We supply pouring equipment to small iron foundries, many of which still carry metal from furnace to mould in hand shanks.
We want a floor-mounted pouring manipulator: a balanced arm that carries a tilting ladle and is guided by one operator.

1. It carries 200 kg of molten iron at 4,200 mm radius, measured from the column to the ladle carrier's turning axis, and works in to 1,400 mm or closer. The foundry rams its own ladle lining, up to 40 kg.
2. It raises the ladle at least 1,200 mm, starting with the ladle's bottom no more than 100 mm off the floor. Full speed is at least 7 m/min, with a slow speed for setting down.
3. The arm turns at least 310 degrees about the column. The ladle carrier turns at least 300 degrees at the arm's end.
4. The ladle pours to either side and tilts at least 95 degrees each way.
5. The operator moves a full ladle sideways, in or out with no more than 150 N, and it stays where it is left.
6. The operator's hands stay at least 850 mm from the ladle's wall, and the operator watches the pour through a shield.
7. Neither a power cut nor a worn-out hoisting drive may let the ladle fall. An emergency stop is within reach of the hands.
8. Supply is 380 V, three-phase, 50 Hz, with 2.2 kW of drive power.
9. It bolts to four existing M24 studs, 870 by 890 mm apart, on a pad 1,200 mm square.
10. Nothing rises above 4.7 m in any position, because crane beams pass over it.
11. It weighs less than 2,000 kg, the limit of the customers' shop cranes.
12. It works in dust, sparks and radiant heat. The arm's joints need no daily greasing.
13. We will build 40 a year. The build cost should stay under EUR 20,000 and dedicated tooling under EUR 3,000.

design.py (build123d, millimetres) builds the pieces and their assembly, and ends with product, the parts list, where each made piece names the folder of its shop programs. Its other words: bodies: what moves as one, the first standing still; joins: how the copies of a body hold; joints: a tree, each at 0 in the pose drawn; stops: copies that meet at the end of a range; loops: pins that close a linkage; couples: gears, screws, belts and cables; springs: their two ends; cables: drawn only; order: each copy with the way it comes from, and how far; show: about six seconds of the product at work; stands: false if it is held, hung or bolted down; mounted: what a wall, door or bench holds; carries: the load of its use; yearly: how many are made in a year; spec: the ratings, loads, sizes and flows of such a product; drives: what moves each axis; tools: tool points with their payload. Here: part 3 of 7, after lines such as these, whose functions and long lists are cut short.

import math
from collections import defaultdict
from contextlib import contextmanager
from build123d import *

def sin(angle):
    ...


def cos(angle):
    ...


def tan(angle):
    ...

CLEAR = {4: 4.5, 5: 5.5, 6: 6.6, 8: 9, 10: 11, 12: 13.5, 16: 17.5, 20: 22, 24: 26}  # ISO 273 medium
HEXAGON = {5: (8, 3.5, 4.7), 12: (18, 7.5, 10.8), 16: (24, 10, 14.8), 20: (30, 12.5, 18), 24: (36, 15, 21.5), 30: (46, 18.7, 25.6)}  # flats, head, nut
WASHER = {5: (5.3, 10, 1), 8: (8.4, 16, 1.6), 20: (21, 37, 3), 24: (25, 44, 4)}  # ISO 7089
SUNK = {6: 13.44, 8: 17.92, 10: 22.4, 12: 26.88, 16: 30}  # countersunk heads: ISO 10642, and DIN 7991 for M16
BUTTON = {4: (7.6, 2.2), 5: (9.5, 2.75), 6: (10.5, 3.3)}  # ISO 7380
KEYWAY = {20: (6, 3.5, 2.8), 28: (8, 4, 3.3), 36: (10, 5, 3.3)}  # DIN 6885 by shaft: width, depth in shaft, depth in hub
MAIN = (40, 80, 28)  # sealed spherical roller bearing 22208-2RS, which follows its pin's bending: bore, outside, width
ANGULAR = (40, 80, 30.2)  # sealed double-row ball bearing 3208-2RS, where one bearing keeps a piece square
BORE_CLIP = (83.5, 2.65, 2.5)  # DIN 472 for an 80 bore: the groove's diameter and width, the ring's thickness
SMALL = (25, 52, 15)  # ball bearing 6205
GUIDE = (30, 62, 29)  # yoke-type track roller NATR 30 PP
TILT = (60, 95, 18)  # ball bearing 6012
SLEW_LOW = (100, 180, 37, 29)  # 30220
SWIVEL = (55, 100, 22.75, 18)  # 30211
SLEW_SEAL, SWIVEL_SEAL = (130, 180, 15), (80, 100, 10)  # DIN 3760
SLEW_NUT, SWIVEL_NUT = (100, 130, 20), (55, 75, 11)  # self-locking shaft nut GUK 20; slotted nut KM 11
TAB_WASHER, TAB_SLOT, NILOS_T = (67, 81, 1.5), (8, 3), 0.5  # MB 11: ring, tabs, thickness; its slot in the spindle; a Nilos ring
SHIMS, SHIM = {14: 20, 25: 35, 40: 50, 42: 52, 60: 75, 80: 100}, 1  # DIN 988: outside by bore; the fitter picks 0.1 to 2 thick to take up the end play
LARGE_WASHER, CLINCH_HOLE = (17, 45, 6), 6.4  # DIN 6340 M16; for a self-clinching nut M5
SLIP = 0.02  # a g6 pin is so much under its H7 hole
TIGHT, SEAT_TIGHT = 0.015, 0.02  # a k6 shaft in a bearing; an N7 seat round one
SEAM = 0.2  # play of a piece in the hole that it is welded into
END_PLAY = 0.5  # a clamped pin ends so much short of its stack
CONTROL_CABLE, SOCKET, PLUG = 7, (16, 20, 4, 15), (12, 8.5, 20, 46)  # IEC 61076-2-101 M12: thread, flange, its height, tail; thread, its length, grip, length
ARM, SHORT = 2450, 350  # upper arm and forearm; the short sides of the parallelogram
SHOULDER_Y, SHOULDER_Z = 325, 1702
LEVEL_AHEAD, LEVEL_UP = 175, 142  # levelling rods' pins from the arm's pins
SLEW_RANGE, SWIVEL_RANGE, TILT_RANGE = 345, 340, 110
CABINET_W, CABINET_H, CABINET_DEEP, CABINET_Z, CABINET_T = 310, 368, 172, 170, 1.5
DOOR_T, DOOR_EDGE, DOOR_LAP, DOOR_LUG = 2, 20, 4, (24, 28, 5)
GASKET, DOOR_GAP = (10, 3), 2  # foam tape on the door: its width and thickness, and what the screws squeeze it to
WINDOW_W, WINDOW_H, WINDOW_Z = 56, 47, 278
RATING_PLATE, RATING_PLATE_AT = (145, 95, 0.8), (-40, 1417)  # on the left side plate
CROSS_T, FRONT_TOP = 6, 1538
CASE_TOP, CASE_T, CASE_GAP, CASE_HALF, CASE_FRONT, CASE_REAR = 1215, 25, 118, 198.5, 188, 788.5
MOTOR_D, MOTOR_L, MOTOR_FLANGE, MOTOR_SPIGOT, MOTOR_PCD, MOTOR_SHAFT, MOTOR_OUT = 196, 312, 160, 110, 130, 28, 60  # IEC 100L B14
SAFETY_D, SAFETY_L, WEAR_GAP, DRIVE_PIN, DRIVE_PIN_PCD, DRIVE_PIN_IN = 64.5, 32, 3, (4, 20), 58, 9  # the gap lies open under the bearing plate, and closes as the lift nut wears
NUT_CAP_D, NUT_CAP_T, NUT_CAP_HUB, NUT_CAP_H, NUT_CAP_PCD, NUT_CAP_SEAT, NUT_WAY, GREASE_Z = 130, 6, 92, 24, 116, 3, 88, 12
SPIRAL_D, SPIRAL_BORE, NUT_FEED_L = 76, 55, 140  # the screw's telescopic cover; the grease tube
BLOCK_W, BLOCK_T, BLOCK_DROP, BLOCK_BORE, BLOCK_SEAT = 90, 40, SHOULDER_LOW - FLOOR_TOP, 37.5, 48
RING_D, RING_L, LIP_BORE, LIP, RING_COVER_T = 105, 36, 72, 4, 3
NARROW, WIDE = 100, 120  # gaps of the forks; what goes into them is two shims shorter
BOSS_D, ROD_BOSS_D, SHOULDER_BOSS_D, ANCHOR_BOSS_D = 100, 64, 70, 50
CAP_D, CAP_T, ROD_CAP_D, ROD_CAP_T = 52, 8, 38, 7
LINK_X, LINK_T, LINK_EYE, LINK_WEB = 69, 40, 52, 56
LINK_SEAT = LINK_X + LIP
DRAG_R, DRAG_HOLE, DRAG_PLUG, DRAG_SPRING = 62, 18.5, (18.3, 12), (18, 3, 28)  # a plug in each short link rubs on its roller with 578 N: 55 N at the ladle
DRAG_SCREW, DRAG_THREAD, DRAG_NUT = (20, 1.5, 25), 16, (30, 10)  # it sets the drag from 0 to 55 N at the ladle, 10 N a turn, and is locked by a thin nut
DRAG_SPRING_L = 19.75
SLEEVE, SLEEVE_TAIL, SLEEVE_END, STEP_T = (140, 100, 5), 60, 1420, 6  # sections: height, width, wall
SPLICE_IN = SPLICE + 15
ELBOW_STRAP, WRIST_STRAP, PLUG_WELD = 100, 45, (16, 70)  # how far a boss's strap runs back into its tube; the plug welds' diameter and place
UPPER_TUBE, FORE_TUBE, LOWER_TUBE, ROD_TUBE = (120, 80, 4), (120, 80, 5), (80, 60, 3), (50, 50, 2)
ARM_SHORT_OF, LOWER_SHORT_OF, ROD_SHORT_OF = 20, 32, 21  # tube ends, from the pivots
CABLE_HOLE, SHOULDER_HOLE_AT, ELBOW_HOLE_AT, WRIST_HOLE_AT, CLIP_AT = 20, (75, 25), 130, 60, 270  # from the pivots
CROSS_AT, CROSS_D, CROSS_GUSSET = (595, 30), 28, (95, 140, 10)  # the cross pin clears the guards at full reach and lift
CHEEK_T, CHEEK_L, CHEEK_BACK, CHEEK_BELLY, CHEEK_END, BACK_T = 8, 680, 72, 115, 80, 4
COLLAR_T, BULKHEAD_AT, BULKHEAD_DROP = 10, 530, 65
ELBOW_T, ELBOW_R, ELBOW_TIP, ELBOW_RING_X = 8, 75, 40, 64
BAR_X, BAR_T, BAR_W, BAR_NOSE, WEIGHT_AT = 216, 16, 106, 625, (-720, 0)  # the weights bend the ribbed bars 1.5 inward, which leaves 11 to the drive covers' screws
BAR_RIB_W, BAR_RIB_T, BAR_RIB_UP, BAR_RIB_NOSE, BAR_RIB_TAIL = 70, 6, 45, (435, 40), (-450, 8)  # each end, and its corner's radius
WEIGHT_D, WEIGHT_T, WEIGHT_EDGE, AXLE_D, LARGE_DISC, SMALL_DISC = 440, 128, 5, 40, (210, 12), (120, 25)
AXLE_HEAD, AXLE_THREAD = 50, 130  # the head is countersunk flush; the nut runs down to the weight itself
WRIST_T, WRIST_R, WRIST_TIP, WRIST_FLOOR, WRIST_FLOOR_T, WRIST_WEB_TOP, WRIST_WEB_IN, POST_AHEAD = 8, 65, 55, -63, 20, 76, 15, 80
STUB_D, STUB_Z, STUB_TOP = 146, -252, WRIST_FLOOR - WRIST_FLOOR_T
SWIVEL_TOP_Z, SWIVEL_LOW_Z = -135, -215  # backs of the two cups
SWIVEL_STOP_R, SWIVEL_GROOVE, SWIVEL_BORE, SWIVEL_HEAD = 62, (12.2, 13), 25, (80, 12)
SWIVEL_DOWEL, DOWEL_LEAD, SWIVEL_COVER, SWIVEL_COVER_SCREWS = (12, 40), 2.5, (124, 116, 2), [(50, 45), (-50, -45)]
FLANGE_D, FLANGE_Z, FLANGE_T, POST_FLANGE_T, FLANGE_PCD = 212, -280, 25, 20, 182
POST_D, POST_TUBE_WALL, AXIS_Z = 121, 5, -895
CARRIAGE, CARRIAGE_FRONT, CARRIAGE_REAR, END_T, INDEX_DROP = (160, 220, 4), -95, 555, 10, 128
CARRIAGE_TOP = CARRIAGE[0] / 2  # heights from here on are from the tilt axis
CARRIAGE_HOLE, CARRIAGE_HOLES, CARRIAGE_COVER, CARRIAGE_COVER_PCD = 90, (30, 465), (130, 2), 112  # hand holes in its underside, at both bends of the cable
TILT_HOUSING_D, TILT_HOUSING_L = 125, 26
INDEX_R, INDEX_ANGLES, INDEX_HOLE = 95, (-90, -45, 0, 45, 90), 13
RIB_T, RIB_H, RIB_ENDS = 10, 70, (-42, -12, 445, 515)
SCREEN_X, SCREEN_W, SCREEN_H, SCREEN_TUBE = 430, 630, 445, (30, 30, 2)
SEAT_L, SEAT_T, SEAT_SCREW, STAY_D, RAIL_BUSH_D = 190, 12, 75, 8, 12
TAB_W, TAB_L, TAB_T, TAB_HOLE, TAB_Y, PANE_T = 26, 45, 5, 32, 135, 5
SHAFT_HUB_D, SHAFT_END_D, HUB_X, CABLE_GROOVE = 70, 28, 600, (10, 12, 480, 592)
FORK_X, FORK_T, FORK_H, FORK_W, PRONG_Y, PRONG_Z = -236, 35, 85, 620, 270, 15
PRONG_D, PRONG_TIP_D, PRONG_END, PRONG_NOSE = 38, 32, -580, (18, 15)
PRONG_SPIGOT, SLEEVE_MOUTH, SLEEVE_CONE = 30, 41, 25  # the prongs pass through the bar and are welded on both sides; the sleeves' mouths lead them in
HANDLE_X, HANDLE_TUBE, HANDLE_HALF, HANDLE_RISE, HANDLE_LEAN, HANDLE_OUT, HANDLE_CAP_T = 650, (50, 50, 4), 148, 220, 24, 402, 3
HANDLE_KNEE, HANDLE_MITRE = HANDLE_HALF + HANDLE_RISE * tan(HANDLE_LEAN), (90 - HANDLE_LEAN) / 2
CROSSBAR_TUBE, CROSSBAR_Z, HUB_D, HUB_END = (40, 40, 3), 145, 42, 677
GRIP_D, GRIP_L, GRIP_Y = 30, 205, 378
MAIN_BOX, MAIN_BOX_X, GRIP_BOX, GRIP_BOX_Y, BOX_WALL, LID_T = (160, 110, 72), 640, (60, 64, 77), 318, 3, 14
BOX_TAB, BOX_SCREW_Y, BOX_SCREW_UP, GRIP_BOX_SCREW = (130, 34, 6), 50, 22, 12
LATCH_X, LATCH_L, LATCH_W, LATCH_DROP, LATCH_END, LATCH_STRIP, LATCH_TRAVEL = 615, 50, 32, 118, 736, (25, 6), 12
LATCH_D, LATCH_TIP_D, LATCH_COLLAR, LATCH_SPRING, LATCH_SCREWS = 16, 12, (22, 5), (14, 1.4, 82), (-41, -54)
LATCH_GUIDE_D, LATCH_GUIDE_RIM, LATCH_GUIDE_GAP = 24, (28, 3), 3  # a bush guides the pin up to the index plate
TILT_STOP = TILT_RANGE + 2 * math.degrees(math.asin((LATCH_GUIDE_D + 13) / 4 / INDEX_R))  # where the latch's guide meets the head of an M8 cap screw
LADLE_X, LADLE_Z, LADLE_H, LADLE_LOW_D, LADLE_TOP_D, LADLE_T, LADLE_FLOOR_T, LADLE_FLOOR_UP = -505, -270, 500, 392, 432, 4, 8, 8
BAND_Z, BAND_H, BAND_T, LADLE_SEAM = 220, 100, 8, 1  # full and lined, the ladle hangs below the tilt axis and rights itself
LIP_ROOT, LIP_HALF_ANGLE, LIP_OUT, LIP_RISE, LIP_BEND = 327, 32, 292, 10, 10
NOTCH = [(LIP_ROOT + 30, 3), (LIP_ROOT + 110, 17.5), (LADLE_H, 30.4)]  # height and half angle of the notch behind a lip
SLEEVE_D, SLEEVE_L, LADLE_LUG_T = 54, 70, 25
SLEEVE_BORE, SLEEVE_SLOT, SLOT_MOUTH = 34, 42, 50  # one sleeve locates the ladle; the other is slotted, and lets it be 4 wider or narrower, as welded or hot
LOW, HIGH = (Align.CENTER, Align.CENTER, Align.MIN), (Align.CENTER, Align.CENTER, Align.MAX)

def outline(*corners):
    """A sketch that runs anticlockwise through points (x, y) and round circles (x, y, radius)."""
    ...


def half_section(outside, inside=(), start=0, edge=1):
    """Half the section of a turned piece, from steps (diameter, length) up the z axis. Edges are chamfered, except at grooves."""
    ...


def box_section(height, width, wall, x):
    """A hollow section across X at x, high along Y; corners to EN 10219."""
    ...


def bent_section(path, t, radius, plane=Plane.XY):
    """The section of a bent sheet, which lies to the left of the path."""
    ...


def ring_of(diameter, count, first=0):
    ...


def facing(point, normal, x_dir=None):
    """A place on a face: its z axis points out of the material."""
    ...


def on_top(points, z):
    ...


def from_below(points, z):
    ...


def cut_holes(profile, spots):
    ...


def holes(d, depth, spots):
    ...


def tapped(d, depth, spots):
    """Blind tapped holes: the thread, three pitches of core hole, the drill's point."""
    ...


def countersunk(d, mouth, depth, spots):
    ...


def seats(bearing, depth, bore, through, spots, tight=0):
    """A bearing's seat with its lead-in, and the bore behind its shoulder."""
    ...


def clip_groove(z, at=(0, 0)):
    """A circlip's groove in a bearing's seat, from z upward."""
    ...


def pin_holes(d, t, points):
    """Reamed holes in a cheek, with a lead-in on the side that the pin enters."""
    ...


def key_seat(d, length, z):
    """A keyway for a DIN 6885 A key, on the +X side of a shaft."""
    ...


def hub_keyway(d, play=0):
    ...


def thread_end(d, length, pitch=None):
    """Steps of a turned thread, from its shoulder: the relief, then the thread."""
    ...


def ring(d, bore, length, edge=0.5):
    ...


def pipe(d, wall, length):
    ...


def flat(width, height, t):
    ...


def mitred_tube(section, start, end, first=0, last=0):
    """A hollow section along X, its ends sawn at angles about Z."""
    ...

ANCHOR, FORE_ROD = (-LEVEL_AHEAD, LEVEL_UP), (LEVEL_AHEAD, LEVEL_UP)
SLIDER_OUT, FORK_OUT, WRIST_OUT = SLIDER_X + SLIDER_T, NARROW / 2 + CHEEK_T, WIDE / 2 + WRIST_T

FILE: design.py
def make_upper_arm_tube():
    start = SLEEVE_END - SPLICE_IN
    with BuildPart() as tube:
        extrude(box_section(*UPPER_TUBE, start), ARM - ARM_SHORT_OF - start, dir=(1, 0, 0))
        holes(BOSS_D, UPPER_TUBE[1], on_top([(ARM, 0)], UPPER_TUBE[1] / 2))
        holes(CABLE_HOLE, UPPER_TUBE[2], [facing((ARM - ELBOW_HOLE_AT, UPPER_TUBE[0] / 2, 0), (0, 1, 0))])
        holes(PLUG_WELD[0], UPPER_TUBE[2], [facing((ARM - PLUG_WELD[1], y * UPPER_TUBE[0] / 2, 0), (0, y, 0)) for y in (1, -1)])
    return tube.part


def boss_strap(section, legs):
    """Rolled round a boss and welded to it; its legs lie inside the tube's top and bottom walls, shut its end and carry those walls' load."""
    height, width, wall = section
    r, out = BOSS_D / 2, height / 2 - wall
    with BuildPart() as strap:
        with BuildSketch():
            with BuildLine():
                for y in (1, -1):
                    Polyline((0, y * r), (-legs, y * r), (-legs, y * out), (0, y * out))
                for radius in (r, out):
                    ThreePointArc((0, radius), (radius, 0), (0, -radius))
            make_face()
        extrude(amount=width / 2 - 2 * wall, both=True)
    return strap.part


def make_elbow_strap():
    return boss_strap(UPPER_TUBE, ELBOW_STRAP)


def make_wrist_strap():
    return boss_strap(FORE_TUBE, WRIST_STRAP)


def make_link_shaft():
    half = LINK_SEAT + ANGULAR[2] - END_PLAY
    with BuildPart() as shaft:
        revolve(half_section([(MAIN[0] - SLIP, half - LINK_SEAT), (CAP_D - SEAM, 2 * LINK_SEAT), (MAIN[0] - SLIP, half - LINK_SEAT)], start=-half), Axis.Z)
        tapped(10, 21, [Pos(0, 0, half), facing((0, 0, -half), (0, 0, -1))])
    return shaft.part


def make_cross_pin():
    end = [(20, BAR_T - 6), *thread_end(20, 31)]
    with BuildPart() as pin:
        revolve(half_section([*end[::-1], (CROSS_D, 2 * BAR_X), *end], start=-BAR_X - sum(length for _, length in end)), Axis.Z)
    return pin.part


def make_cross_pin_gusset():
    out, along, t = CROSS_GUSSET
    with BuildPart() as plate:
        extrude(outline((10, 0), (out, 0), (out, 6), (6, along), (0, along), (0, 10)), t)
    return plate.part


LINK_CLIPS = [(0, LIP + ANGULAR[2]), (SHORT, LIP + MAIN[2])]  # each eye, and where its groove begins


def short_link_blank():
    with BuildPart() as link:
        with BuildSketch() as sketch:
            with Locations((0, 0), (SHORT, 0)):
                Circle(LINK_EYE)
            Rectangle(SHORT, LINK_WEB, align=(Align.MIN, Align.CENTER))
            fillet([v for v in sketch.vertices() if abs(abs(v.Y) - LINK_WEB / 2) < 0.01], 40)
        extrude(amount=LINK_T)
        seats(MAIN, LINK_T - LIP, LIP_BORE, LINK_T, on_top([(0, 0), (SHORT, 0)], LINK_T), SEAT_TIGHT)
        cut_holes([(DRAG_SCREW[0] / 2, -DRAG_THREAD), (DRAG_HOLE / 2, -DRAG_THREAD), (DRAG_HOLE / 2, -LINK_T), (0, -LINK_T)], from_below([(SHORT - DRAG_R, 0)], 0))
    return link.part


def make_short_link():
    """Each bearing lies between a lip and a circlip"""
    with BuildPart() as link:
        add(short_link_blank())
        for x, z in LINK_CLIPS:
            clip_groove(z, (x, 0))
    return link.part


def make_drag_spring():
    return pipe(DRAG_SPRING[0], DRAG_SPRING[1], DRAG_SPRING_L)


def make_drag_plug():
    with BuildPart() as plug:
        revolve(half_section([DRAG_PLUG], edge=0.5), Axis.Z)
    return plug.part


def coped_tube(section, length, short_of, boss_d):
    """A tube between two bosses, its ends hollowed to fit them."""
    with BuildPart() as tube:
        extrude(box_section(*section, short_of), length - 2 * short_of, dir=(1, 0, 0))
        holes(boss_d, section[1], on_top([(0, 0), (length, 0)], section[1] / 2))
    return tube.part


def make_lower_link_tube():
    return coped_tube(LOWER_TUBE, ARM - SHORT, LOWER_SHORT_OF, BOSS_D)


def make_rod_tube():
    return coped_tube(ROD_TUBE, ARM, ROD_SHORT_OF, ROD_BOSS_D)


def make_forearm_tube():
    start = BULKHEAD_AT + COLLAR_T
    with BuildPart() as tube:
        extrude(box_section(*FORE_TUBE, start), ARM - ARM_SHORT_OF - start, dir=(1, 0, 0))
        holes(BOSS_D, FORE_TUBE[1], on_top([(ARM, 0)], FORE_TUBE[1] / 2))
        holes(CABLE_HOLE, FORE_TUBE[2], [facing((ARM - WRIST_HOLE_AT, FORE_TUBE[0] / 2, 0), (0, 1, 0))])
    return tube.part


def make_forearm_cheek():
    with BuildPart() as cheek:
        extrude(outline((-10, 15 - CHEEK_BELLY, 15), (250, -CHEEK_BELLY), (CHEEK_L, -CHEEK_END), (CHEEK_L, CHEEK_BACK), (0, 0, CHEEK_BACK)), CHEEK_T)
        pin_holes(MAIN[0], CHEEK_T, [(0, 0), (SHORT, 0)])
    return cheek.part


def make_forearm_back():
    with BuildPart() as plate:
        Box(CHEEK_L, 2 * FORK_OUT, BACK_T, align=LOW)
        holes(5, BACK_T, on_top([(CLIP_AT - CHEEK_L / 2, -CLIP_SCREW)], BACK_T))  # for the cable's clip
    return plate.part


def make_forearm_collar():
    """It is welded to the tube down the sides only: the most loaded walls pass through without a seam."""
    with BuildPart() as plate:
        with BuildSketch():
            with Locations((-CHEEK_END, 0)):
                Rectangle(CHEEK_END + CHEEK_BACK + BACK_T, 2 * FORK_OUT, align=(Align.MIN, Align.CENTER))
            RectangleRounded(FORE_TUBE[0] + SEAM, FORE_TUBE[1] + SEAM, 2 * FORE_TUBE[2], mode=Mode.SUBTRACT)
        extrude(amount=COLLAR_T)
    return plate.part


def make_forearm_bulkhead():
    with BuildPart() as plate:
        with BuildSketch():
            with Locations((-BULKHEAD_DROP, 0)):  # it clears the lower link when the rear buffers are squeezed
                Rectangle(BULKHEAD_DROP + CHEEK_BACK, NARROW, align=(Align.MIN, Align.CENTER))
            with Locations((25, 0)):
                Circle(20, mode=Mode.SUBTRACT)  # cable way
        extrude(amount=COLLAR_T)
    return plate.part


def make_elbow_plate():
    with BuildPart() as plate:
        extrude(outline((0, 0, ELBOW_R), (*FORE_ROD, ELBOW_TIP), (*ANCHOR, ELBOW_TIP)), ELBOW_T)
        holes(RING_D + SEAM, ELBOW_T, on_top([(0, 0)], ELBOW_T))
        pin_holes(SMALL[0], ELBOW_T, [FORE_ROD, ANCHOR])
    return plate.part

def make_weight_bar():
    low, high = WEIGHT_AT[1] - BAR_W / 2, WEIGHT_AT[1] + BAR_W / 2
    with BuildPart() as bar:
        extrude(outline((BAR_NOSE, low), (BAR_NOSE, high), (*WEIGHT_AT, BAR_W / 2)), BAR_T)
        for d, at in ((GUIDE[0] + 0.3, (0, 0)), (20.5, CROSS_AT)):
            holes(d, BAR_T, on_top([at], BAR_T))
        countersunk(AXLE_D + SEAM, AXLE_HEAD, BAR_T, on_top([WEIGHT_AT], BAR_T) + from_below([WEIGHT_AT], 0))  # one takes the axle's head, the other its weld
    return bar.part


def make_bar_rib():
    """Stands out square along a weight bar's upper edge, and keeps the weight from bending it sideways. Y is outward from the bar."""
    (nose, r), (tail, s) = BAR_RIB_NOSE, BAR_RIB_TAIL
    with BuildPart() as rib:
        extrude(outline((tail, 0), (nose, 0), (nose - r, BAR_RIB_W - r, r), (tail + s, BAR_RIB_W - s, s)), BAR_RIB_T)
    return rib.part


def make_weight_axle():
    """z = 0 is the bar's inner face."""
    with BuildPart() as axle:
        revolve(half_section([(AXLE_D, BAR_T + WEIGHT_T - 6), *thread_end(24, AXLE_THREAD)]), Axis.Z)
        Cone(AXLE_HEAD / 2, AXLE_D / 2, (AXLE_HEAD - AXLE_D) / 2, align=LOW)
    return axle.part


def make_counterweight():
    with BuildPart() as weight:
        Cylinder(WEIGHT_D / 2, WEIGHT_T, align=LOW)
        chamfer(weight.edges().filter_by(GeomType.CIRCLE).sort_by(Axis.Z)[-1], WEIGHT_EDGE)
        holes(AXLE_D + 0.5, WEIGHT_T, [Pos(0, 0, WEIGHT_T)])
    return weight.part


def make_large_trim_disc():
    return pipe(LARGE_DISC[0], (LARGE_DISC[0] - WASHER[24][0]) / 2, LARGE_DISC[1])


def make_small_trim_disc():
    return ring(SMALL_DISC[0], WASHER[24][0], SMALL_DISC[1], 1)


# ================================================================ wrist, swivel and carriage
WRIST_NOSE = LEVEL_AHEAD + WRIST_TIP
FLANGE_SCREWS = ring_of(FLANGE_PCD, 6, 30)
CARRIAGE_COVER_SCREWS = ring_of(CARRIAGE_COVER_PCD, 4, 45)
SWIVEL_CONE_Z, SWIVEL_NUT_Z = SWIVEL_LOW_Z - SWIVEL[2], SWIVEL_TOP_Z + SWIVEL[2]
POST_L = FLANGE_Z - POST_FLANGE_T - AXIS_Z - CARRIAGE_TOP
SCREEN_HALF = ((SCREEN_W - SCREEN_TUBE[0]) / 2, (SCREEN_H - SCREEN_TUBE[0]) / 2)  # to the frame's centre lines
SCREEN_SCREWS = [(x * SEAT_SCREW, y * SCREEN_HALF[1]) for y in (-1, 1) for x in (-1, 1)]
TILT_STOPS = [(x * INDEX_R * sin(TILT_STOP), -INDEX_R * cos(TILT_STOP)) for x in (-1, 1)]
OPENING = (SCREEN_W / 2 - SCREEN_TUBE[0], SCREEN_H / 2 - SCREEN_TUBE[0])
TABS = [(y, z * OPENING[1], 90 + 90 * z) for z in (-1, 1) for y in (-TAB_Y, TAB_Y)] + [(y * OPENING[0], 0, 90 * y) for y in (-1, 1)]
PANE_SCREWS = [(y - TAB_HOLE * sin(turn), z + TAB_HOLE * cos(turn)) for y, z, turn in TABS]


def make_wrist_cheek():
    with BuildPart() as cheek:
        extrude(outline((-WRIST_R, WRIST_FLOOR), (WRIST_NOSE, WRIST_FLOOR), (*FORE_ROD, WRIST_TIP), (0, 0, WRIST_R)), WRIST_T)
        pin_holes(MAIN[0], WRIST_T, [(0, 0)])
        pin_holes(SMALL[0], WRIST_T, [FORE_ROD])
    return cheek.part


def make_wrist_floor():
    with BuildPart() as floor:
        with BuildSketch():
            with Locations((-WRIST_R - POST_AHEAD, 0)):
                Rectangle(WRIST_R + WRIST_NOSE, 2 * WRIST_OUT, align=(Align.MIN, Align.CENTER))
            Circle(SWIVEL[1] / 2 + 2, mode=Mode.SUBTRACT)  # the upper bearing goes in here
        extrude(amount=WRIST_FLOOR_T)
        tapped(5, 10, on_top(SWIVEL_COVER_SCREWS, WRIST_FLOOR_T))
    return floor.part


def make_swivel_cover():
    with BuildPart() as cover:
        with BuildSketch():
            RectangleRounded(*SWIVEL_COVER[:2], 6)
            Circle(SOCKET[0] / 2 + 0.15, mode=Mode.SUBTRACT)
            with Locations(*SWIVEL_COVER_SCREWS):
                Circle(CLEAR[5] / 2, mode=Mode.SUBTRACT)
        extrude(amount=SWIVEL_COVER[2])
    return cover.part


def make_wrist_web():
    return flat(WIDE, WRIST_WEB_TOP - WRIST_FLOOR, CROSS_T)


def make_swivel_housing():
    width, deep = SWIVEL_GROOVE
    with BuildPart() as stub:
        revolve(half_section([(STUB_D, STUB_TOP - STUB_Z)], [(SWIVEL[1], SWIVEL_LOW_Z - STUB_Z), (88, SWIVEL_TOP_Z - SWIVEL_LOW_Z), (SWIVEL[1], STUB_TOP - SWIVEL_TOP_Z)]), Axis.Z)
        with BuildSketch() as groove:  # for the stop pin
            with Locations((0, 0)):
                Circle(SWIVEL_STOP_R + width / 2)
                Circle(SWIVEL_STOP_R - width / 2, mode=Mode.SUBTRACT)
            ends = [(SWIVEL_STOP_R * cos(SWIVEL_RANGE / 2), y * SWIVEL_STOP_R * sin(SWIVEL_RANGE / 2)) for y in (1, -1)]
            Polygon((0, 0), *[(2 * x, 2 * y) for x, y in ends], align=None, mode=Mode.SUBTRACT)
            with Locations(*ends):
                Circle(width / 2)
        extrude(groove.sketch, deep, dir=(0, 0, 1), mode=Mode.SUBTRACT)
    return stub.part


SWIVEL_THREAD = 18
SWIVEL_END = SWIVEL_NUT_Z - 2 - FLANGE_Z + SWIVEL_THREAD


def make_swivel_spindle():
    """z = 0 is the top of its head, under the flange."""
    steps = [SWIVEL_HEAD, (SWIVEL[0], SWIVEL_END - SWIVEL_THREAD), *thread_end(SWIVEL[0], SWIVEL_THREAD, 2)]
    with BuildPart() as spindle:
        revolve(half_section(steps, [(SWIVEL_BORE, SWIVEL_HEAD[1] + SWIVEL_END)], -SWIVEL_HEAD[1]), Axis.Z)
        with BuildSketch(Plane.YZ.offset(SWIVEL[0] / 2 - TAB_SLOT[1])):  # for the tab washer
            with Locations((0, SWIVEL_END)):
                SlotCenterToCenter(2 * SWIVEL_THREAD, TAB_SLOT[0], rotation=90)
        extrude(amount=TAB_SLOT[1], mode=Mode.SUBTRACT)
    return spindle.part


def make_swivel_flange():
    height = SWIVEL_CONE_Z - FLANGE_Z
    with BuildPart() as flange:
        revolve(half_section([(FLANGE_D, FLANGE_T), (SWIVEL_SEAL[0], height - FLANGE_T - 2), (70, 2)], [(SWIVEL[0] - 0.04, height)]), Axis.Z)
        holes(CLEAR[12], FLANGE_T, on_top(FLANGE_SCREWS, FLANGE_T))
        holes(SWIVEL_DOWEL[0], FLANGE_T, on_top([(SWIVEL_STOP_R, 0)], FLANGE_T))
    return flange.part


def make_post_flange():
    with BuildPart() as flange:
        add(ring(FLANGE_D, SWIVEL_HEAD[0] + 0.3, POST_FLANGE_T, 1))
        holes(12, POST_FLANGE_T, on_top(FLANGE_SCREWS, POST_FLANGE_T))
    return flange.part


def make_post():
    return pipe(POST_D, POST_TUBE_WALL, POST_L)


def make_carriage_tube():
    """Along X; Y is up."""
    with BuildPart() as tube:
        extrude(box_section(*CARRIAGE, CARRIAGE_FRONT + END_T), CARRIAGE_REAR - CARRIAGE_FRONT - 2 * END_T, dir=(1, 0, 0))
        holes(CABLE_HOLE, CARRIAGE[2], [facing((0, CARRIAGE_TOP, 0), (0, 1, 0))])
        for x in CARRIAGE_HOLES:
            under = facing((x, -CARRIAGE_TOP, 0), (0, -1, 0), (1, 0, 0))
            holes(CARRIAGE_HOLE, CARRIAGE[2], [under])
            holes(5, CARRIAGE[2], [under * Pos(*point) for point in CARRIAGE_COVER_SCREWS])
    return tube.part


def make_carriage_cover():
    with BuildPart() as cover:
        Cylinder(CARRIAGE_COVER[0] / 2, CARRIAGE_COVER[1], align=LOW)
        holes(CLEAR[5], CARRIAGE_COVER[1], on_top(CARRIAGE_COVER_SCREWS, CARRIAGE_COVER[1]))
    return cover.part


def make_carriage_end():
    with BuildPart() as plate:
        with BuildSketch():
            RectangleRounded(CARRIAGE[1], CARRIAGE[0], 2 * CARRIAGE[2])
            Circle((TILT_HOUSING_D + SEAM) / 2, mode=Mode.SUBTRACT)
        extrude(amount=END_T)
    return plate.part


def make_index_plate():
    with BuildPart() as plate:
        with BuildSketch():
            with Locations((0, CARRIAGE_TOP)):
                RectangleRounded(CARRIAGE[1], CARRIAGE_TOP + INDEX_DROP, 3, align=(Align.CENTER, Align.MAX))
            Circle((TILT_HOUSING_D + SEAM) / 2, mode=Mode.SUBTRACT)
        extrude(amount=END_T)
        holes(INDEX_HOLE, END_T, on_top([(INDEX_R * sin(a), -INDEX_R * cos(a)) for a in INDEX_ANGLES], END_T))
        holes(8, END_T, on_top(TILT_STOPS, END_T))
    return plate.part


def make_tilt_housing():
    with BuildPart() as housing:
        revolve(half_section([(TILT_HOUSING_D, TILT_HOUSING_L)], [(86, TILT_HOUSING_L - TILT[2]), (TILT[1], TILT[2])], -TILT_HOUSING_L), Axis.Z)
    return housing.part


def make_carriage_rib():
    a, b, c, d = RIB_ENDS
    with BuildPart() as rib:
        extrude(outline((a, 0), (d, 0), (c, RIB_H), (b, RIB_H)), RIB_T)
    return rib.part


def make_screen_seat():
    with BuildPart() as seat:
        Box(SEAT_L, SCREEN_TUBE[0], SEAT_T, align=LOW)
        holes(6, SEAT_T, on_top([(x * SEAT_SCREW, 0) for x in (-1, 1)], SEAT_T))
    return seat.part


def make_screen_rail():
    with BuildPart() as rail:
        add(mitred_tube(SCREEN_TUBE, -SCREEN_HALF[0], SCREEN_HALF[0], 45, -45))
        holes(RAIL_BUSH_D + SEAM, SCREEN_TUBE[1], on_top([(x * SEAT_SCREW, 0) for x in (-1, 1)], SCREEN_TUBE[1] / 2))
    return rail.part


def make_rail_bush():
    """Takes a screw's pull across the hollow rail"""
    return ring(RAIL_BUSH_D, CLEAR[6], SCREEN_TUBE[1], 0.3)


def make_screen_stile():
    return mitred_tube(SCREEN_TUBE, -SCREEN_HALF[1], SCREEN_HALF[1], 45, -45)


def make_pane_tab():
    with BuildPart() as tab:
        with BuildSketch() as sketch:
            Rectangle(TAB_W, TAB_L, align=(Align.CENTER, Align.MIN))
            fillet(sketch.vertices().group_by(Axis.Y)[-1], 3)
        extrude(amount=TAB_T)
        holes(5, TAB_T, on_top([(0, TAB_HOLE)], TAB_T))
    return tab.part


STAY_L = SCREEN_X - SCREEN_TUBE[1] / 2 - SEAT_T - POST_D / 2


def make_stay():
    with BuildPart() as stay:
        Cylinder(STAY_D / 2, STAY_L, align=LOW)
    return stay.part


# ================================================================ tilt shaft, handle and latch
HUB_KEY_X, PRONG_STOP = (HUB_X + HUB_END) / 2, LADLE_X + SLEEVE_L / 2
PRONG_SCREW_X = LADLE_X - SLEEVE_L / 2 - 7
LATCH_PATH = [(LATCH_X + LATCH_L, -33), (LATCH_X + LATCH_L, -INDEX_R + 22), (LATCH_END, -INDEX_R + 22), (LATCH_END, -LATCH_DROP)]
GRIP_BOX_SCREWS = [(0, y * GRIP_BOX_SCREW) for y in (-1, 1)]
MAIN_BOX_SCREWS = [(x * BOX_SCREW_Y, BOX_SCREW_UP - MAIN_BOX[1] / 2) for x in (-1, 1)]


def make_tilt_shaft():
    """z is the distance along the carriage from the post; +X is up."""
    width, deep, start, end = CABLE_GROOVE
    steps = [(SHAFT_HUB_D, CARRIAGE_FRONT - FORK_X), (TILT[0], CARRIAGE_REAR + SHIM - CARRIAGE_FRONT), (57, 2.15), (TILT[0], HUB_X - CARRIAGE_REAR - SHIM - 2.15),  # DIN 471 groove
             (SHAFT_END_D - SLIP, HUB_END - 5 - HUB_X), *thread_end(20, 31)]
    with BuildPart() as shaft:
        revolve(half_section(steps, start=FORK_X), Axis.Z)
        key_seat(SHAFT_END_D, 50, HUB_KEY_X)
        with BuildSketch(Plane.YZ.offset(TILT[0] / 2 - deep)):  # the control cable passes under the rear bearing
            with Locations((0, (start + end) / 2)):
                SlotOverall(end - start, width, rotation=90)
        extrude(amount=deep, mode=Mode.SUBTRACT)
    return shaft.part


def make_fork_bar():
    with BuildPart() as bar:
        Box(FORK_W, FORK_H, FORK_T, align=LOW)
        holes(PRONG_SPIGOT, FORK_T, on_top([(y * PRONG_Y, PRONG_Z) for y in (-1, 1)], FORK_T))
    return bar.part


def make_prong():
    """From the fork bar's face; +X is up. The sleeve's mouth seats on its cone."""
    root, r, tip, stem = FORK_X - FORK_T, PRONG_D / 2, PRONG_TIP_D / 2, (PRONG_SPIGOT - SEAM) / 2
    cone, end, back = root - PRONG_STOP + (SLEEVE_MOUTH / 2 - r) / tan(SLEEVE_CONE), root - PRONG_END, 5 - FORK_T
    with BuildPart() as prong:
        with BuildSketch(Plane.XZ):
            Polygon((0, back), (stem - 1, back), (stem, back + 1), (stem, 0), (r, 0), (r, cone), (tip, cone + (r - tip) / tan(SLEEVE_CONE)),
                    (tip, end - PRONG_NOSE[1]), (PRONG_NOSE[0] / 2, end), (0, end), align=None)
        revolve(axis=Axis.Z)
        holes(8, PRONG_TIP_D, [facing((tip, 0, root - PRONG_SCREW_X), (1, 0, 0))])
    return prong.part


def make_handle_bar():
    with BuildPart() as bar:
        add(mitred_tube(HANDLE_TUBE, -HANDLE_HALF, HANDLE_HALF, HANDLE_MITRE, -HANDLE_MITRE))
        holes(HUB_D + SEAM, HANDLE_TUBE[1], [Pos(0, 0, HANDLE_TUBE[1] / 2)])
    return bar.part


def make_handle_upright():
    return mitred_tube(HANDLE_TUBE, 0, HANDLE_RISE / cos(HANDLE_LEAN), HANDLE_MITRE, HANDLE_MITRE)


def make_handle_arm():
    with BuildPart() as arm:
        add(mitred_tube(HANDLE_TUBE, HANDLE_KNEE, HANDLE_OUT, -HANDLE_MITRE))
        holes(4, HANDLE_TUBE[1], on_top([(GRIP_BOX_Y + x, y) for x, y in GRIP_BOX_SCREWS], HANDLE_TUBE[1] / 2))
    return arm.part


def make_handle_cap():
    with BuildPart() as cap:
        with BuildSketch():
            RectangleRounded(HANDLE_TUBE[0], HANDLE_TUBE[1], 2 * HANDLE_TUBE[2])
        extrude(amount=HANDLE_CAP_T)
    return cap.part


CROSSBAR_HALF = HANDLE_HALF + CROSSBAR_Z * tan(HANDLE_LEAN) - HANDLE_TUBE[0] / 2 / cos(HANDLE_LEAN)


def make_crossbar():
    return mitred_tube(CROSSBAR_TUBE, -CROSSBAR_HALF, CROSSBAR_HALF, -HANDLE_LEAN, HANDLE_LEAN)


def make_box_tab():
    with BuildPart() as tab:
        Box(*BOX_TAB, align=(Align.CENTER, Align.MIN, Align.MIN))
        holes(4, BOX_TAB[2], on_top([(x, BOX_SCREW_UP) for x, _ in MAIN_BOX_SCREWS], BOX_TAB[2]))
    return tab.part


def make_grip():
    with BuildPart() as grip:
        Cylinder(GRIP_D / 2, GRIP_L, align=LOW)
        fillet(grip.edges().filter_by(GeomType.CIRCLE).sort_by(Axis.Z)[-1], 8)
    return grip.part


def make_handle_hub():
    collar = HANDLE_X - HANDLE_TUBE[1] / 2 - HUB_X
    with BuildPart() as hub:
        revolve(half_section([(HUB_D + 6, collar), (HUB_D, HUB_END - HUB_X - collar)], [(SHAFT_END_D, HUB_END - HUB_X)]), Axis.Z)
        hub_keyway(SHAFT_END_D)
    return hub.part


def make_latch_block():
    """Hangs from z = 0, the handle bar's underside."""
    top = HANDLE_TUBE[0] / 2
    with BuildPart() as block:
        Box(LATCH_L, LATCH_W, LATCH_DROP - top, align=(Align.MIN, Align.CENTER, Align.MAX))
        countersunk(LATCH_GUIDE_D, LATCH_GUIDE_D + 1, LATCH_L, [facing((LATCH_L, 0, top - INDEX_R), (1, 0, 0))])
        tapped(5, 14, [facing((LATCH_L, 0, top + z), (1, 0, 0)) for z in LATCH_SCREWS])
    return block.part


LATCH_SEAT = LATCH_X + LATCH_L + LATCH_GUIDE_RIM[1]  # the pin's collar rests here


def make_latch_guide():
    """z is the distance along the carriage."""
    start = CARRIAGE_REAR + LATCH_GUIDE_GAP
    with BuildPart() as bush:
        revolve(half_section([(LATCH_GUIDE_D + 0.04, LATCH_X + LATCH_L - start), LATCH_GUIDE_RIM], [(LATCH_D, LATCH_SEAT - start)], start, 0.5), Axis.Z)
    return bush.part


def make_latch_bracket():
    width, t = LATCH_STRIP
    with BuildPart() as bracket:
        extrude(bent_section(LATCH_PATH, t, t, Plane.XZ.offset(-width / 2)), width, dir=(0, -1, 0))
        holes(6, t, [facing((LATCH_END + t, 0, -INDEX_R), (1, 0, 0))])  # for the Bowden cable's adjuster
        holes(CLEAR[5], t, [facing((LATCH_X + LATCH_L + t, 0, z), (1, 0, 0)) for z in LATCH_SCREWS])
    return bracket.part


def make_latch_pin():
    """z is the distance along the carriage."""
    tip, collar = CARRIAGE_REAR - END_T + 1, LATCH_SEAT
    steps = [(LATCH_TIP_D, 14), (LATCH_D - 0.1, collar - tip - 14), LATCH_COLLAR, (10, LATCH_END - LATCH_TRAVEL - collar - LATCH_COLLAR[1])]
    with BuildPart() as pin:
        revolve(half_section(steps, start=tip, edge=0.5), Axis.Z)
        holes(2, 10, [Pos(0, 0, LATCH_END - LATCH_TRAVEL)])  # the inner wire's end is soldered in here; a cable takes no join
    return pin.part


LATCH_SPRING_L = LATCH_END - LATCH_SEAT - LATCH_COLLAR[1]


def make_latch_spring():
    return pipe(LATCH_SPRING[0], LATCH_SPRING[1], LATCH_SPRING_L)


# ================================================================ ladle; z is the height over its lower rim
def ladle_radius(z):
    return (LADLE_LOW_D + (LADLE_TOP_D - LADLE_LOW_D) * z / LADLE_H) / 2


BAND_R = ladle_radius(BAND_Z + BAND_H) + 0.05


def make_ladle_shell():
    lean = math.degrees(math.atan((LADLE_TOP_D - LADLE_LOW_D) / 2 / LADLE_H))
    inward = Vector(-cos(lean), sin(lean)) * LADLE_T
    low, top = Vector(ladle_radius(0), 0), Vector(ladle_radius(LADLE_H), LADLE_H)
    with BuildPart() as shell:
        with BuildSketch(Plane.XZ):
            Polygon(low, top, top + inward, low + inward, align=None)
        revolve(axis=Axis.Z)
        for way in (1, -1):
            wedges = []
            for z, half in NOTCH + [(LADLE_H + 2, NOTCH[-1][1])]:
                with BuildSketch(Plane.XY.offset(z), mode=Mode.PRIVATE) as wedge:
                    Polygon(*[(x * r * tan(half), way * r) for x, r in ((1, 100), (1, 260), (-1, 260), (-1, 100))][::way], align=None)
                wedges.append(wedge.sketch)
            loft(wedges, ruled=True, mode=Mode.SUBTRACT)
        Box(LADLE_TOP_D, LADLE_SEAM, 2 * LADLE_H + 2, align=(Align.MIN, Align.CENTER, Align.CENTER), mode=Mode.SUBTRACT)  # the seam is butt-welded shut; it is drawn as its root gap
    return shell.part


def make_ladle_floor():
    with BuildPart() as floor:
        Cylinder(ladle_radius(LADLE_FLOOR_UP) - LADLE_T - 0.05, LADLE_FLOOR_T, align=LOW)
    return floor.part


def make_ladle_band():
    with BuildPart() as band:
        add(pipe(2 * (BAND_R + BAND_T), BAND_T, BAND_H))
        Box(LADLE_TOP_D, LADLE_SEAM, 2 * BAND_H + 2, align=(Align.MIN, Align.CENTER, Align.CENTER), mode=Mode.SUBTRACT)  # the seam is butt-welded shut; it is drawn as its root gap
    return band.part


# A lip is a sheet folded along its keel. Its own Z runs up the keel, and its -Y points away from the ladle.
KEEL_FOOT, KEEL_TIP = Vector(0, -ladle_radius(LIP_ROOT), LIP_ROOT), Vector(0, -LIP_OUT, LADLE_H + LIP_RISE)
LIP_PLANE = Plane(KEEL_FOOT, x_dir=(1, 0, 0), z_dir=KEEL_TIP - KEEL_FOOT)
LIP_CORNER = LIP_PLANE.to_local_coords(Vector(ladle_radius(LADLE_H) * sin(LIP_HALF_ANGLE), -ladle_radius(LADLE_H) * cos(LIP_HALF_ANGLE), LADLE_H))
LIP_PATH = [(1.2 * LIP_CORNER.X, 1.2 * LIP_CORNER.Y), (0, 0), (-1.2 * LIP_CORNER.X, 1.2 * LIP_CORNER.Y)]


def make_ladle_lip():
    across, keel = Vector(LIP_CORNER.X, LIP_CORNER.Y).normalized(), (KEEL_TIP - KEEL_FOOT).length
    fold, wing = LIP_BEND * across.Y / across.X, math.hypot(LIP_CORNER.X, LIP_CORNER.Y)

    def meets_shell(out):
        """How far up the keel the wing comes clear of the shell, that far out from the keel."""
        for up in range(5000):
            p = LIP_PLANE.from_local_coords(across * out + Vector(0, 0, up / 20))
            if math.hypot(p.X, p.Y) > ladle_radius(p.Z) + 0.02:
                return out, up / 20

    edge = [meets_shell(fold + 3 + (wing - fold - 5) * k / 8) for k in range(9)]
    foot, corner = edge[0], edge[-1]
    with BuildPart() as lip:
        extrude(bent_section(LIP_PATH, LADLE_T, LIP_BEND, Plane.XY.offset(foot[1])), keel - foot[1], dir=(0, 0, 1))
        for way in (1, -1):
            side = Vector(way * across.X, across.Y)
            with BuildSketch(Plane((0, 0, 0), x_dir=side, z_dir=side.cross(Vector(0, 0, 1)))):
                with BuildLine():
                    for k in range(0, 8, 2):
                        ThreePointArc(*edge[k:k + 3])
                    Polyline(corner, (fold + 3, keel), (fold + 3, keel + 5), (2 * wing, keel + 5), (2 * wing, 0), (foot[0], 0), foot)
                make_face()
            extrude(amount=LADLE_T + 1, both=True, mode=Mode.SUBTRACT)
    return lip.part


def make_ladle_lug():
    """X is outward from the ladle's axis, Y the height over the tilt axis."""
    band, top = BAND_R + BAND_T, LADLE_Z + BAND_Z + BAND_H
    with BuildPart() as lug:
        with BuildSketch():
            Polygon((band, top - BAND_H + 8), (PRONG_Y - 8, PRONG_Z - SLEEVE_D / 2 - 4), (PRONG_Y - 8, PRONG_Z + SLEEVE_D / 2 + 4), (band, top - 4), align=None)
            with Locations((PRONG_Y, PRONG_Z)):
                Circle(SLEEVE_D / 2 + 0.1, mode=Mode.SUBTRACT)
        extrude(amount=LADLE_LUG_T)
    return lug.part


def sleeve_blank(*mouths):
    """Its bore is belled to those diameters, at the upper end and the lower."""
    with BuildPart() as sleeve:
        revolve(half_section([(SLEEVE_D, SLEEVE_L)], [(SLEEVE_BORE, SLEEVE_L)]), Axis.Z)
        for mouth, end in zip(mouths, [Pos(0, 0, SLEEVE_L), *from_below([(0, 0)], 0)]):
            deep = (mouth - SLEEVE_BORE) / 2 / tan(SLEEVE_CONE)
            cut_holes([(mouth / 2, 0), (SLEEVE_BORE / 2, -deep), (0, -deep)], [end])
    return sleeve.part


def make_ladle_sleeve():
    return sleeve_blank(SLEEVE_MOUTH, SLEEVE_MOUTH)


def make_slotted_sleeve():
    """X is outward from the ladle's axis. Its wide mouth stays clear of the prong's cone."""
    with BuildPart() as sleeve:
        add(sleeve_blank(SLOT_MOUTH))
        with BuildSketch():
            SlotOverall(SLEEVE_SLOT, SLEEVE_BORE)
        extrude(amount=SLEEVE_L, mode=Mode.SUBTRACT)
    return sleeve.part


# ================================================================ bought parts
def hexagon(flats, height, z=0):
    with BuildPart(mode=Mode.PRIVATE) as prism:
        revolve(half_section([(flats * 1.154, height)], start=z, edge=flats * 0.07), Axis.Z)
        with BuildSketch(Plane.XY.offset(z)):
            RegularPolygon(flats / 2, 6, major_radius=False)
        extrude(amount=height, mode=Mode.INTERSECT)
    return prism.part


def socket(d, z):
    with BuildSketch(Plane.XY.offset(z), mode=Mode.PRIVATE) as key:
        RegularPolygon(0.36 * d, 6, major_radius=False)
    extrude(key.sketch, -0.4 * d, mode=Mode.SUBTRACT)


def make_cap_screw(d, length):
    with BuildPart() as screw:
        revolve(half_section([(d, length), ({4: 7, 5: 8.5, 6: 10, 8: 13, 10: 16, 12: 18, 16: 24}[d], d)], start=-length, edge=0.4), Axis.Z)
        socket(d, d)
    return screw.part


def make_button_screw(d, length):
    head, height = BUTTON[d]
    with BuildPart() as screw:
        with BuildSketch(Plane.XZ):
            with BuildLine():
                Polyline((0.45 * d, height), (0, height), (0, -length), (d / 2 - 0.4, -length), (d / 2, 0.4 - length), (d / 2, 0), (head / 2, 0), (head / 2, 0.4))
                RadiusArc((head / 2, 0.4), (0.45 * d, height), -0.6 * head)
            make_face()
        revolve(axis=Axis.Z)
        socket(0.85 * d, height)
    return screw.part


def make_sunk_screw(d, length):
    with BuildPart() as screw:
        with BuildSketch(Plane.XZ):
            Polygon((0, 0), (0, -length), (d / 2 - 0.8, -length), (d / 2, 0.8 - length), (d / 2, (d - SUNK[d]) / 2), (SUNK[d] / 2, 0), align=None)
        revolve(axis=Axis.Z)
        socket(0.85 * d, 0)
    return screw.part


def make_hex_bolt(d, length):
    with BuildPart() as bolt:
        revolve(half_section([(d, length + 1)], start=-length, edge=0.6), Axis.Z)
        add(hexagon(*HEXAGON[d][:2]))
    return bolt.part


def make_nut(d):
    with BuildPart() as nut:
        add(hexagon(HEXAGON[d][0], HEXAGON[d][2]))
        Hole(d / 2)
    return nut.part


def make_washer(d):
    bore, outside, t = WASHER[d]
    return pipe(outside, (outside - bore) / 2, t)


def make_large_washer():
    bore, outside, t = LARGE_WASHER
    with BuildPart() as washer:
        Cylinder(outside / 2, t, align=LOW)
        fillet(washer.edges().filter_by(GeomType.CIRCLE).sort_by(Axis.Z)[-1], 0.2 * t)
        Hole(bore / 2)
    return washer.part


def make_shim(d):
    return pipe(SHIMS[d], (SHIMS[d] - d) / 2 - 0.03, SHIM)


def make_fan_nut():
    """M4, with its nylon insert."""
    with BuildPart() as nut:
        revolve(half_section([(6.6, 5)], edge=0.5), Axis.Z)
        add(hexagon(7, 3.2))
        Hole(2)
    return nut.part


def make_clinch_nut():
    with BuildPart() as nut:
        revolve(half_section([(CLINCH_HOLE, 0.9), (8.7, 2)], [(5, 2.9)], -0.9, 0), Axis.Z)
    return nut.part


def make_round(d, length, start=0):
    """A dowel or stud."""
    with BuildPart() as rod:
        revolve(half_section([(d, length)], start=start, edge=0.7), Axis.Z)
    return rod.part


def make_stop_dowel():
    """ISO 8734: a lead cone at one end, a radius at the other."""
    d, length = SWIVEL_DOWEL
    with BuildPart() as dowel:
        with BuildSketch(Plane.XZ):
            Polygon((0, 0), (d / 2 - DOWEL_LEAD * math.tan(math.radians(15)), 0), (d / 2, DOWEL_LEAD), (d / 2, length), (0, length), align=None)
        revolve(axis=Axis.Z)
        fillet(dowel.edges().filter_by(GeomType.CIRCLE).sort_by(Axis.Z)[-1], 0.08 * d)
    return dowel.part


def make_set_screw(d, length):
    with BuildPart() as screw:
        add(make_round(d, length, -length))
        socket(0.7 * d, 0)
    return screw.part


def make_key(shaft, length):
    """Lies on its keyway's floor, x = 0, along Z."""
    width = KEYWAY[shaft][0]
    with BuildPart() as key:
        with BuildSketch(Plane.YZ):
            SlotOverall(length, width, rotation=90)
        extrude(amount={6: 6, 8: 7, 10: 8}[width])
    return key.part


def race(bearing):
    return bearing[0] + 0.34 * (bearing[1] - bearing[0])


def make_inner_ring(bearing):
    """A track roller's has its two end washers."""
    bore, _, width = bearing
    with BuildPart() as inner:
        revolve(half_section([(race(bearing), 2), (race(bearing) - 3, width - 4), (race(bearing), 2)], [(bore, width)], edge=0.5), Axis.Z)
    return inner.part


def make_outer_ring(bearing):
    """With its seals, which lie below the rings' faces, and its rolling elements as one band."""
    bore, outside, width = bearing
    rim, seal = outside - 0.25 * (outside - bore), race(bearing) + 0.06
    inside = [(seal, 1.25), (seal - 3, width - 4.1), (seal, 1.25)]
    with BuildPart() as outer:
        short = 0.5 * (bearing == GUIDE)  # a track roller's tread is narrower than its inner ring
        revolve(half_section([(outside, width - 2 * short)], [(rim, 0.8 - short), *inside, (rim, 0.8 - short)], short, 0.5), Axis.Z)
    return outer.part


def raceway(bearing, z):
    """Radius of a taper roller bearing's outer raceway."""
    return bearing[1] / 2 - 0.24 * (bearing[1] - bearing[0]) + z * tan(14)


def make_cup(bearing):
    _, outside, _, cup = bearing
    with BuildPart() as outer:
        with BuildSketch(Plane.XZ):
            Polygon((raceway(bearing, 0), 0), (outside / 2 - 1, 0), (outside / 2, 1), (outside / 2, cup), (raceway(bearing, cup), cup), align=None)
        revolve(axis=Axis.Z)
    return outer.part


def make_cone(bearing):
    """The inner ring, with its rollers and cage as one band."""
    bore, outside, width, cup = bearing
    rib, nose = bore / 2 + 0.2 * (outside - bore), bore / 2 + 0.09 * (outside - bore)
    with BuildPart() as inner:
        with BuildSketch(Plane.XZ):
            Polygon((bore / 2, 1), (nose, 1), (nose, 3), (raceway(bearing, 2) - 0.03, 2), (raceway(bearing, cup) - 0.03, cup), (rib, width - 3), (rib, width),
                    (bore / 2 + 1, width), (bore / 2, width - 1), align=None)
        revolve(axis=Axis.Z)
    return inner.part


def make_seal(size):
    """The air side is z = 0."""
    r, out, width = size[0] / 2, size[1] / 2, size[2]
    with BuildPart() as seal:
        with BuildSketch(Plane.XZ):
            Polygon((r + 1.5, 0), (out, 0), (out, width - 1), (out - 1, width), (out - 2.5, width), (out - 2.5, 2.5), (r + 3.5, 2.5), (r + 3.5, 0.8 * width),
                    (r + 1, 0.8 * width), (r, 0.65 * width), (r, 0.55 * width), align=None)
        revolve(axis=Axis.Z)
    return seal.part


def make_lock_nut(size):
    bore, outside, width = size
    with BuildPart() as nut:
        revolve(half_section([(outside - 10, 2), (outside, width - 2)], [(bore, width)], edge=0.5), Axis.Z)
        with PolarLocations(outside / 2, 4):
            Box(6, 8, 3 * width, mode=Mode.SUBTRACT)
    return nut.part


def make_circlip():
    """DIN 471, 60 x 2, its gap on +X."""
    with BuildPart() as clip:
        with BuildSketch():
            with Locations((-1.2, 0)):
                Circle(33.1)
            with Locations((30, 8.5), (30, -8.5)):
                RectangleRounded(10, 6, 1)
            Circle(28.5, mode=Mode.SUBTRACT)
            Rectangle(40, 11, align=(Align.MIN, Align.CENTER), mode=Mode.SUBTRACT)
            with Locations((31.5, 8.5), (31.5, -8.5)):
                Circle(1.25, mode=Mode.SUBTRACT)
        extrude(amount=2)
    return clip.part


def make_bore_circlip():
    """DIN 472, 80 x 2.5, its gap on -Y."""
    r = BORE_CLIP[0] / 2
    with BuildPart() as clip:
        with BuildSketch():
            Circle(r)
            with Locations((0, -1.4)):
                Circle(r - 5.6, mode=Mode.SUBTRACT)
            with Locations((8.5, 5 - r), (-8.5, 5 - r)):
                RectangleRounded(7, 7, 1.4)
            Rectangle(10, 2 * r, align=(Align.CENTER, Align.MAX), mode=Mode.SUBTRACT)
            Circle(r, mode=Mode.INTERSECT)
            with Locations((8.5, 6 - r), (-8.5, 6 - r)):
                Circle(1.5, mode=Mode.SUBTRACT)
        extrude(amount=BORE_CLIP[2])
    return clip.part


def make_grease_nipple():
    with BuildPart() as nipple:
        revolve(half_section([(6, 6.5), (4.9, 5), (6.5, 3.5)], start=-5.5, edge=0.8), Axis.Z)
        add(hexagon(7, 3))
    return nipple.part


def make_grease_tube(length):
    """Lengthens a nipple; it seats on z = 0."""
    with BuildPart() as tube:
        revolve(half_section([(6, 5.5), (9, length - 1)], start=-5.5, edge=0.3), Axis.Z)
        add(hexagon(10, 6, length - 6))
        cut_holes([(3, -7), (1.5, -7), (1.5, -length - 5.5), (0, -length - 5.5)], [Pos(0, 0, length)])
    return tube.part


SPIRAL_Z = CASE_TOP + NUT_CAP_H - NUT_CAP_SEAT


def make_screw_cover():
    """A telescopic spiral spring, its coils drawn as one tube"""
    return pipe(SPIRAL_D, (SPIRAL_D - SPIRAL_BORE) / 2, SHOULDER_Z - BLOCK_DROP - SPIRAL_Z)


def make_drive_pin():
    """ISO 8752."""
    d, length = DRIVE_PIN
    with BuildPart() as pin:
        revolve(half_section([(d, length)], [(d - 1.6, length)], edge=0.25), Axis.Z)
        Box(d, 0.5, 3 * length, align=(Align.MIN, Align.CENTER, Align.CENTER), mode=Mode.SUBTRACT)
    return pin.part

def make_nilos_ring():
    """Clamped on the lower slew bearing's cone, its rim runs on the cup; z is as in the bearing."""
    bore, outside, width, cup = SLEW_LOW
    path = [(bore / 2 + 0.1, width), (outside / 2 - 14, width), (outside / 2 - 7, cup + 0.05), (outside / 2 - 4, cup + 0.05)]
    with BuildPart() as shield:
        with BuildSketch(Plane.XZ):
            Polygon(*path, *[(r, z + NILOS_T) for r, z in path[::-1]], align=None)
        revolve(axis=Axis.Z)
    return shield.part


def make_tab_washer():
    """Its inner tab lies in the spindle's slot, on +X; the outer tab on +Y is bent up into a slot of the nut."""
    ring_d, outside, t = TAB_WASHER
    with BuildPart() as washer:
        with BuildSketch():
            Circle(ring_d / 2)
            with PolarLocations(ring_d / 2, 17, 90):
                Rectangle(outside - ring_d, 7)
            Circle(SWIVEL[0] / 2 + 0.1, mode=Mode.SUBTRACT)
            with Locations((SWIVEL[0] / 2, 0)):
                Rectangle(2 * TAB_SLOT[1] - 1, TAB_SLOT[0] - 0.2)
            with Locations((0, outside / 2)):
                Rectangle(8, outside - SWIVEL_NUT[1] + 2, mode=Mode.SUBTRACT)
        extrude(amount=t)
        with Locations((0, SWIVEL_NUT[1] / 2 - 1 - t / 2)):
            Box(7, t, t + 6, align=LOW)
    return washer.part


def make_socket():
    """Its flange seats on z = 0; the plug comes from +Z, the cable from -Z. Its contacts are not drawn"""
    d, flange, face, tail = SOCKET
    with BuildPart() as shell:
        revolve(half_section([(d, tail), (flange, face)], start=-tail, edge=0.4), Axis.Z)
        holes(PLUG[0], PLUG[1] + 0.5, [Pos(0, 0, face)])
        holes(CONTROL_CABLE + 0.2, 6, from_below([(0, 0)], -tail))
    return shell.part


def make_plug():
    d, reach, grip, length = PLUG
    with BuildPart() as plug:
        revolve(half_section([(d, reach), (grip, 6), (grip - 2, length - 16), (grip - 4, 10)], start=-reach, edge=0.6), Axis.Z)
        holes(CONTROL_CABLE + 0.2, 12, [Pos(0, 0, length)])
    return plug.part


CLIP_R, CLIP_T, CLIP_SCREW = CONTROL_CABLE / 2 + 2.3, 1.6, 12


def make_cable_clip():
    """A lined P-clip on z = 0; the cable runs along Y."""
    with BuildPart() as clip:
        with Locations((0, 0, CLIP_R)):
            Cylinder(CLIP_R, 12, rotation=(90, 0, 0))
        Box(CLIP_SCREW + 6, 12, CLIP_T, align=(Align.MIN, Align.CENTER, Align.MIN))
        with Locations((0, 0, CLIP_R)):
            Cylinder(CONTROL_CABLE / 2, 14, rotation=(90, 0, 0), mode=Mode.SUBTRACT)
        holes(WASHER[5][0], CLIP_T, [Pos(CLIP_SCREW, 0, CLIP_T)])
    return clip.part


def foam_frame(width, height, band):
    with BuildPart() as frame:
        with BuildSketch():
            Rectangle(width, height)
            Rectangle(width - 2 * band, height - 2 * band, mode=Mode.SUBTRACT)
        extrude(amount=GASKET[1])
    return frame.part


def make_door_gasket():
    return foam_frame(CABINET_W + 2 * DOOR_LAP, CABINET_H + 2 * DOOR_LAP, GASKET[0])


def make_window_seal():
    """It hugs the breaker's nose."""
    return foam_frame(WINDOW_W - 4 + 2 * GASKET[0], WINDOW_H - 4 + 2 * GASKET[0], GASKET[0])


def make_rating_plate():
    with BuildPart() as plate:
        with BuildSketch():
            RectangleRounded(*RATING_PLATE[:2], 4)
        extrude(amount=RATING_PLATE[2])
    return plate.part


def make_buffer(d, height):
    with BuildPart() as buffer:
        revolve(half_section([(8, 10), (d, height)], start=-10), Axis.Z)
    return buffer.part


MOTOR_ENTRY = facing((-52.5, 120, 125), (-1, 0, 0))


def make_motor_housing():
    """The flange's face is z = 0, the body runs up +Z, the terminal box faces +Y."""
    with BuildPart() as housing:
        with BuildSketch(Plane.XY.offset(52)):
            Circle(MOTOR_D * 0.44)
            with PolarLocations(MOTOR_D * 0.455, 32):
                Rectangle(MOTOR_D * 0.085, 3.5)
        extrude(amount=MOTOR_L - 78 - 52)
        revolve(half_section([(MOTOR_SPIGOT, 3.5), (MOTOR_FLANGE, 52), (MOTOR_D * 0.96, 22)], start=-3.5), Axis.Z)
        with Locations((0, 78, 125)):
            Box(105, 64, 105, align=(Align.CENTER, Align.MIN, Align.CENTER))  # terminal box
        with Locations((0, 146, 125)):
            Box(109, 8, 109)
        holes(20, 20, [MOTOR_ENTRY])  # M20 cable entry
        holes(8, 16, from_below(ring_of(MOTOR_PCD, 4, 45), 0))
        Cylinder(MOTOR_SHAFT / 2 + 0.03, 3 * MOTOR_L, mode=Mode.SUBTRACT)
        with Locations((0, 0, 75)):
            Cylinder(50.5, 140, align=LOW, mode=Mode.SUBTRACT)  # the stator's bore
    return housing.part
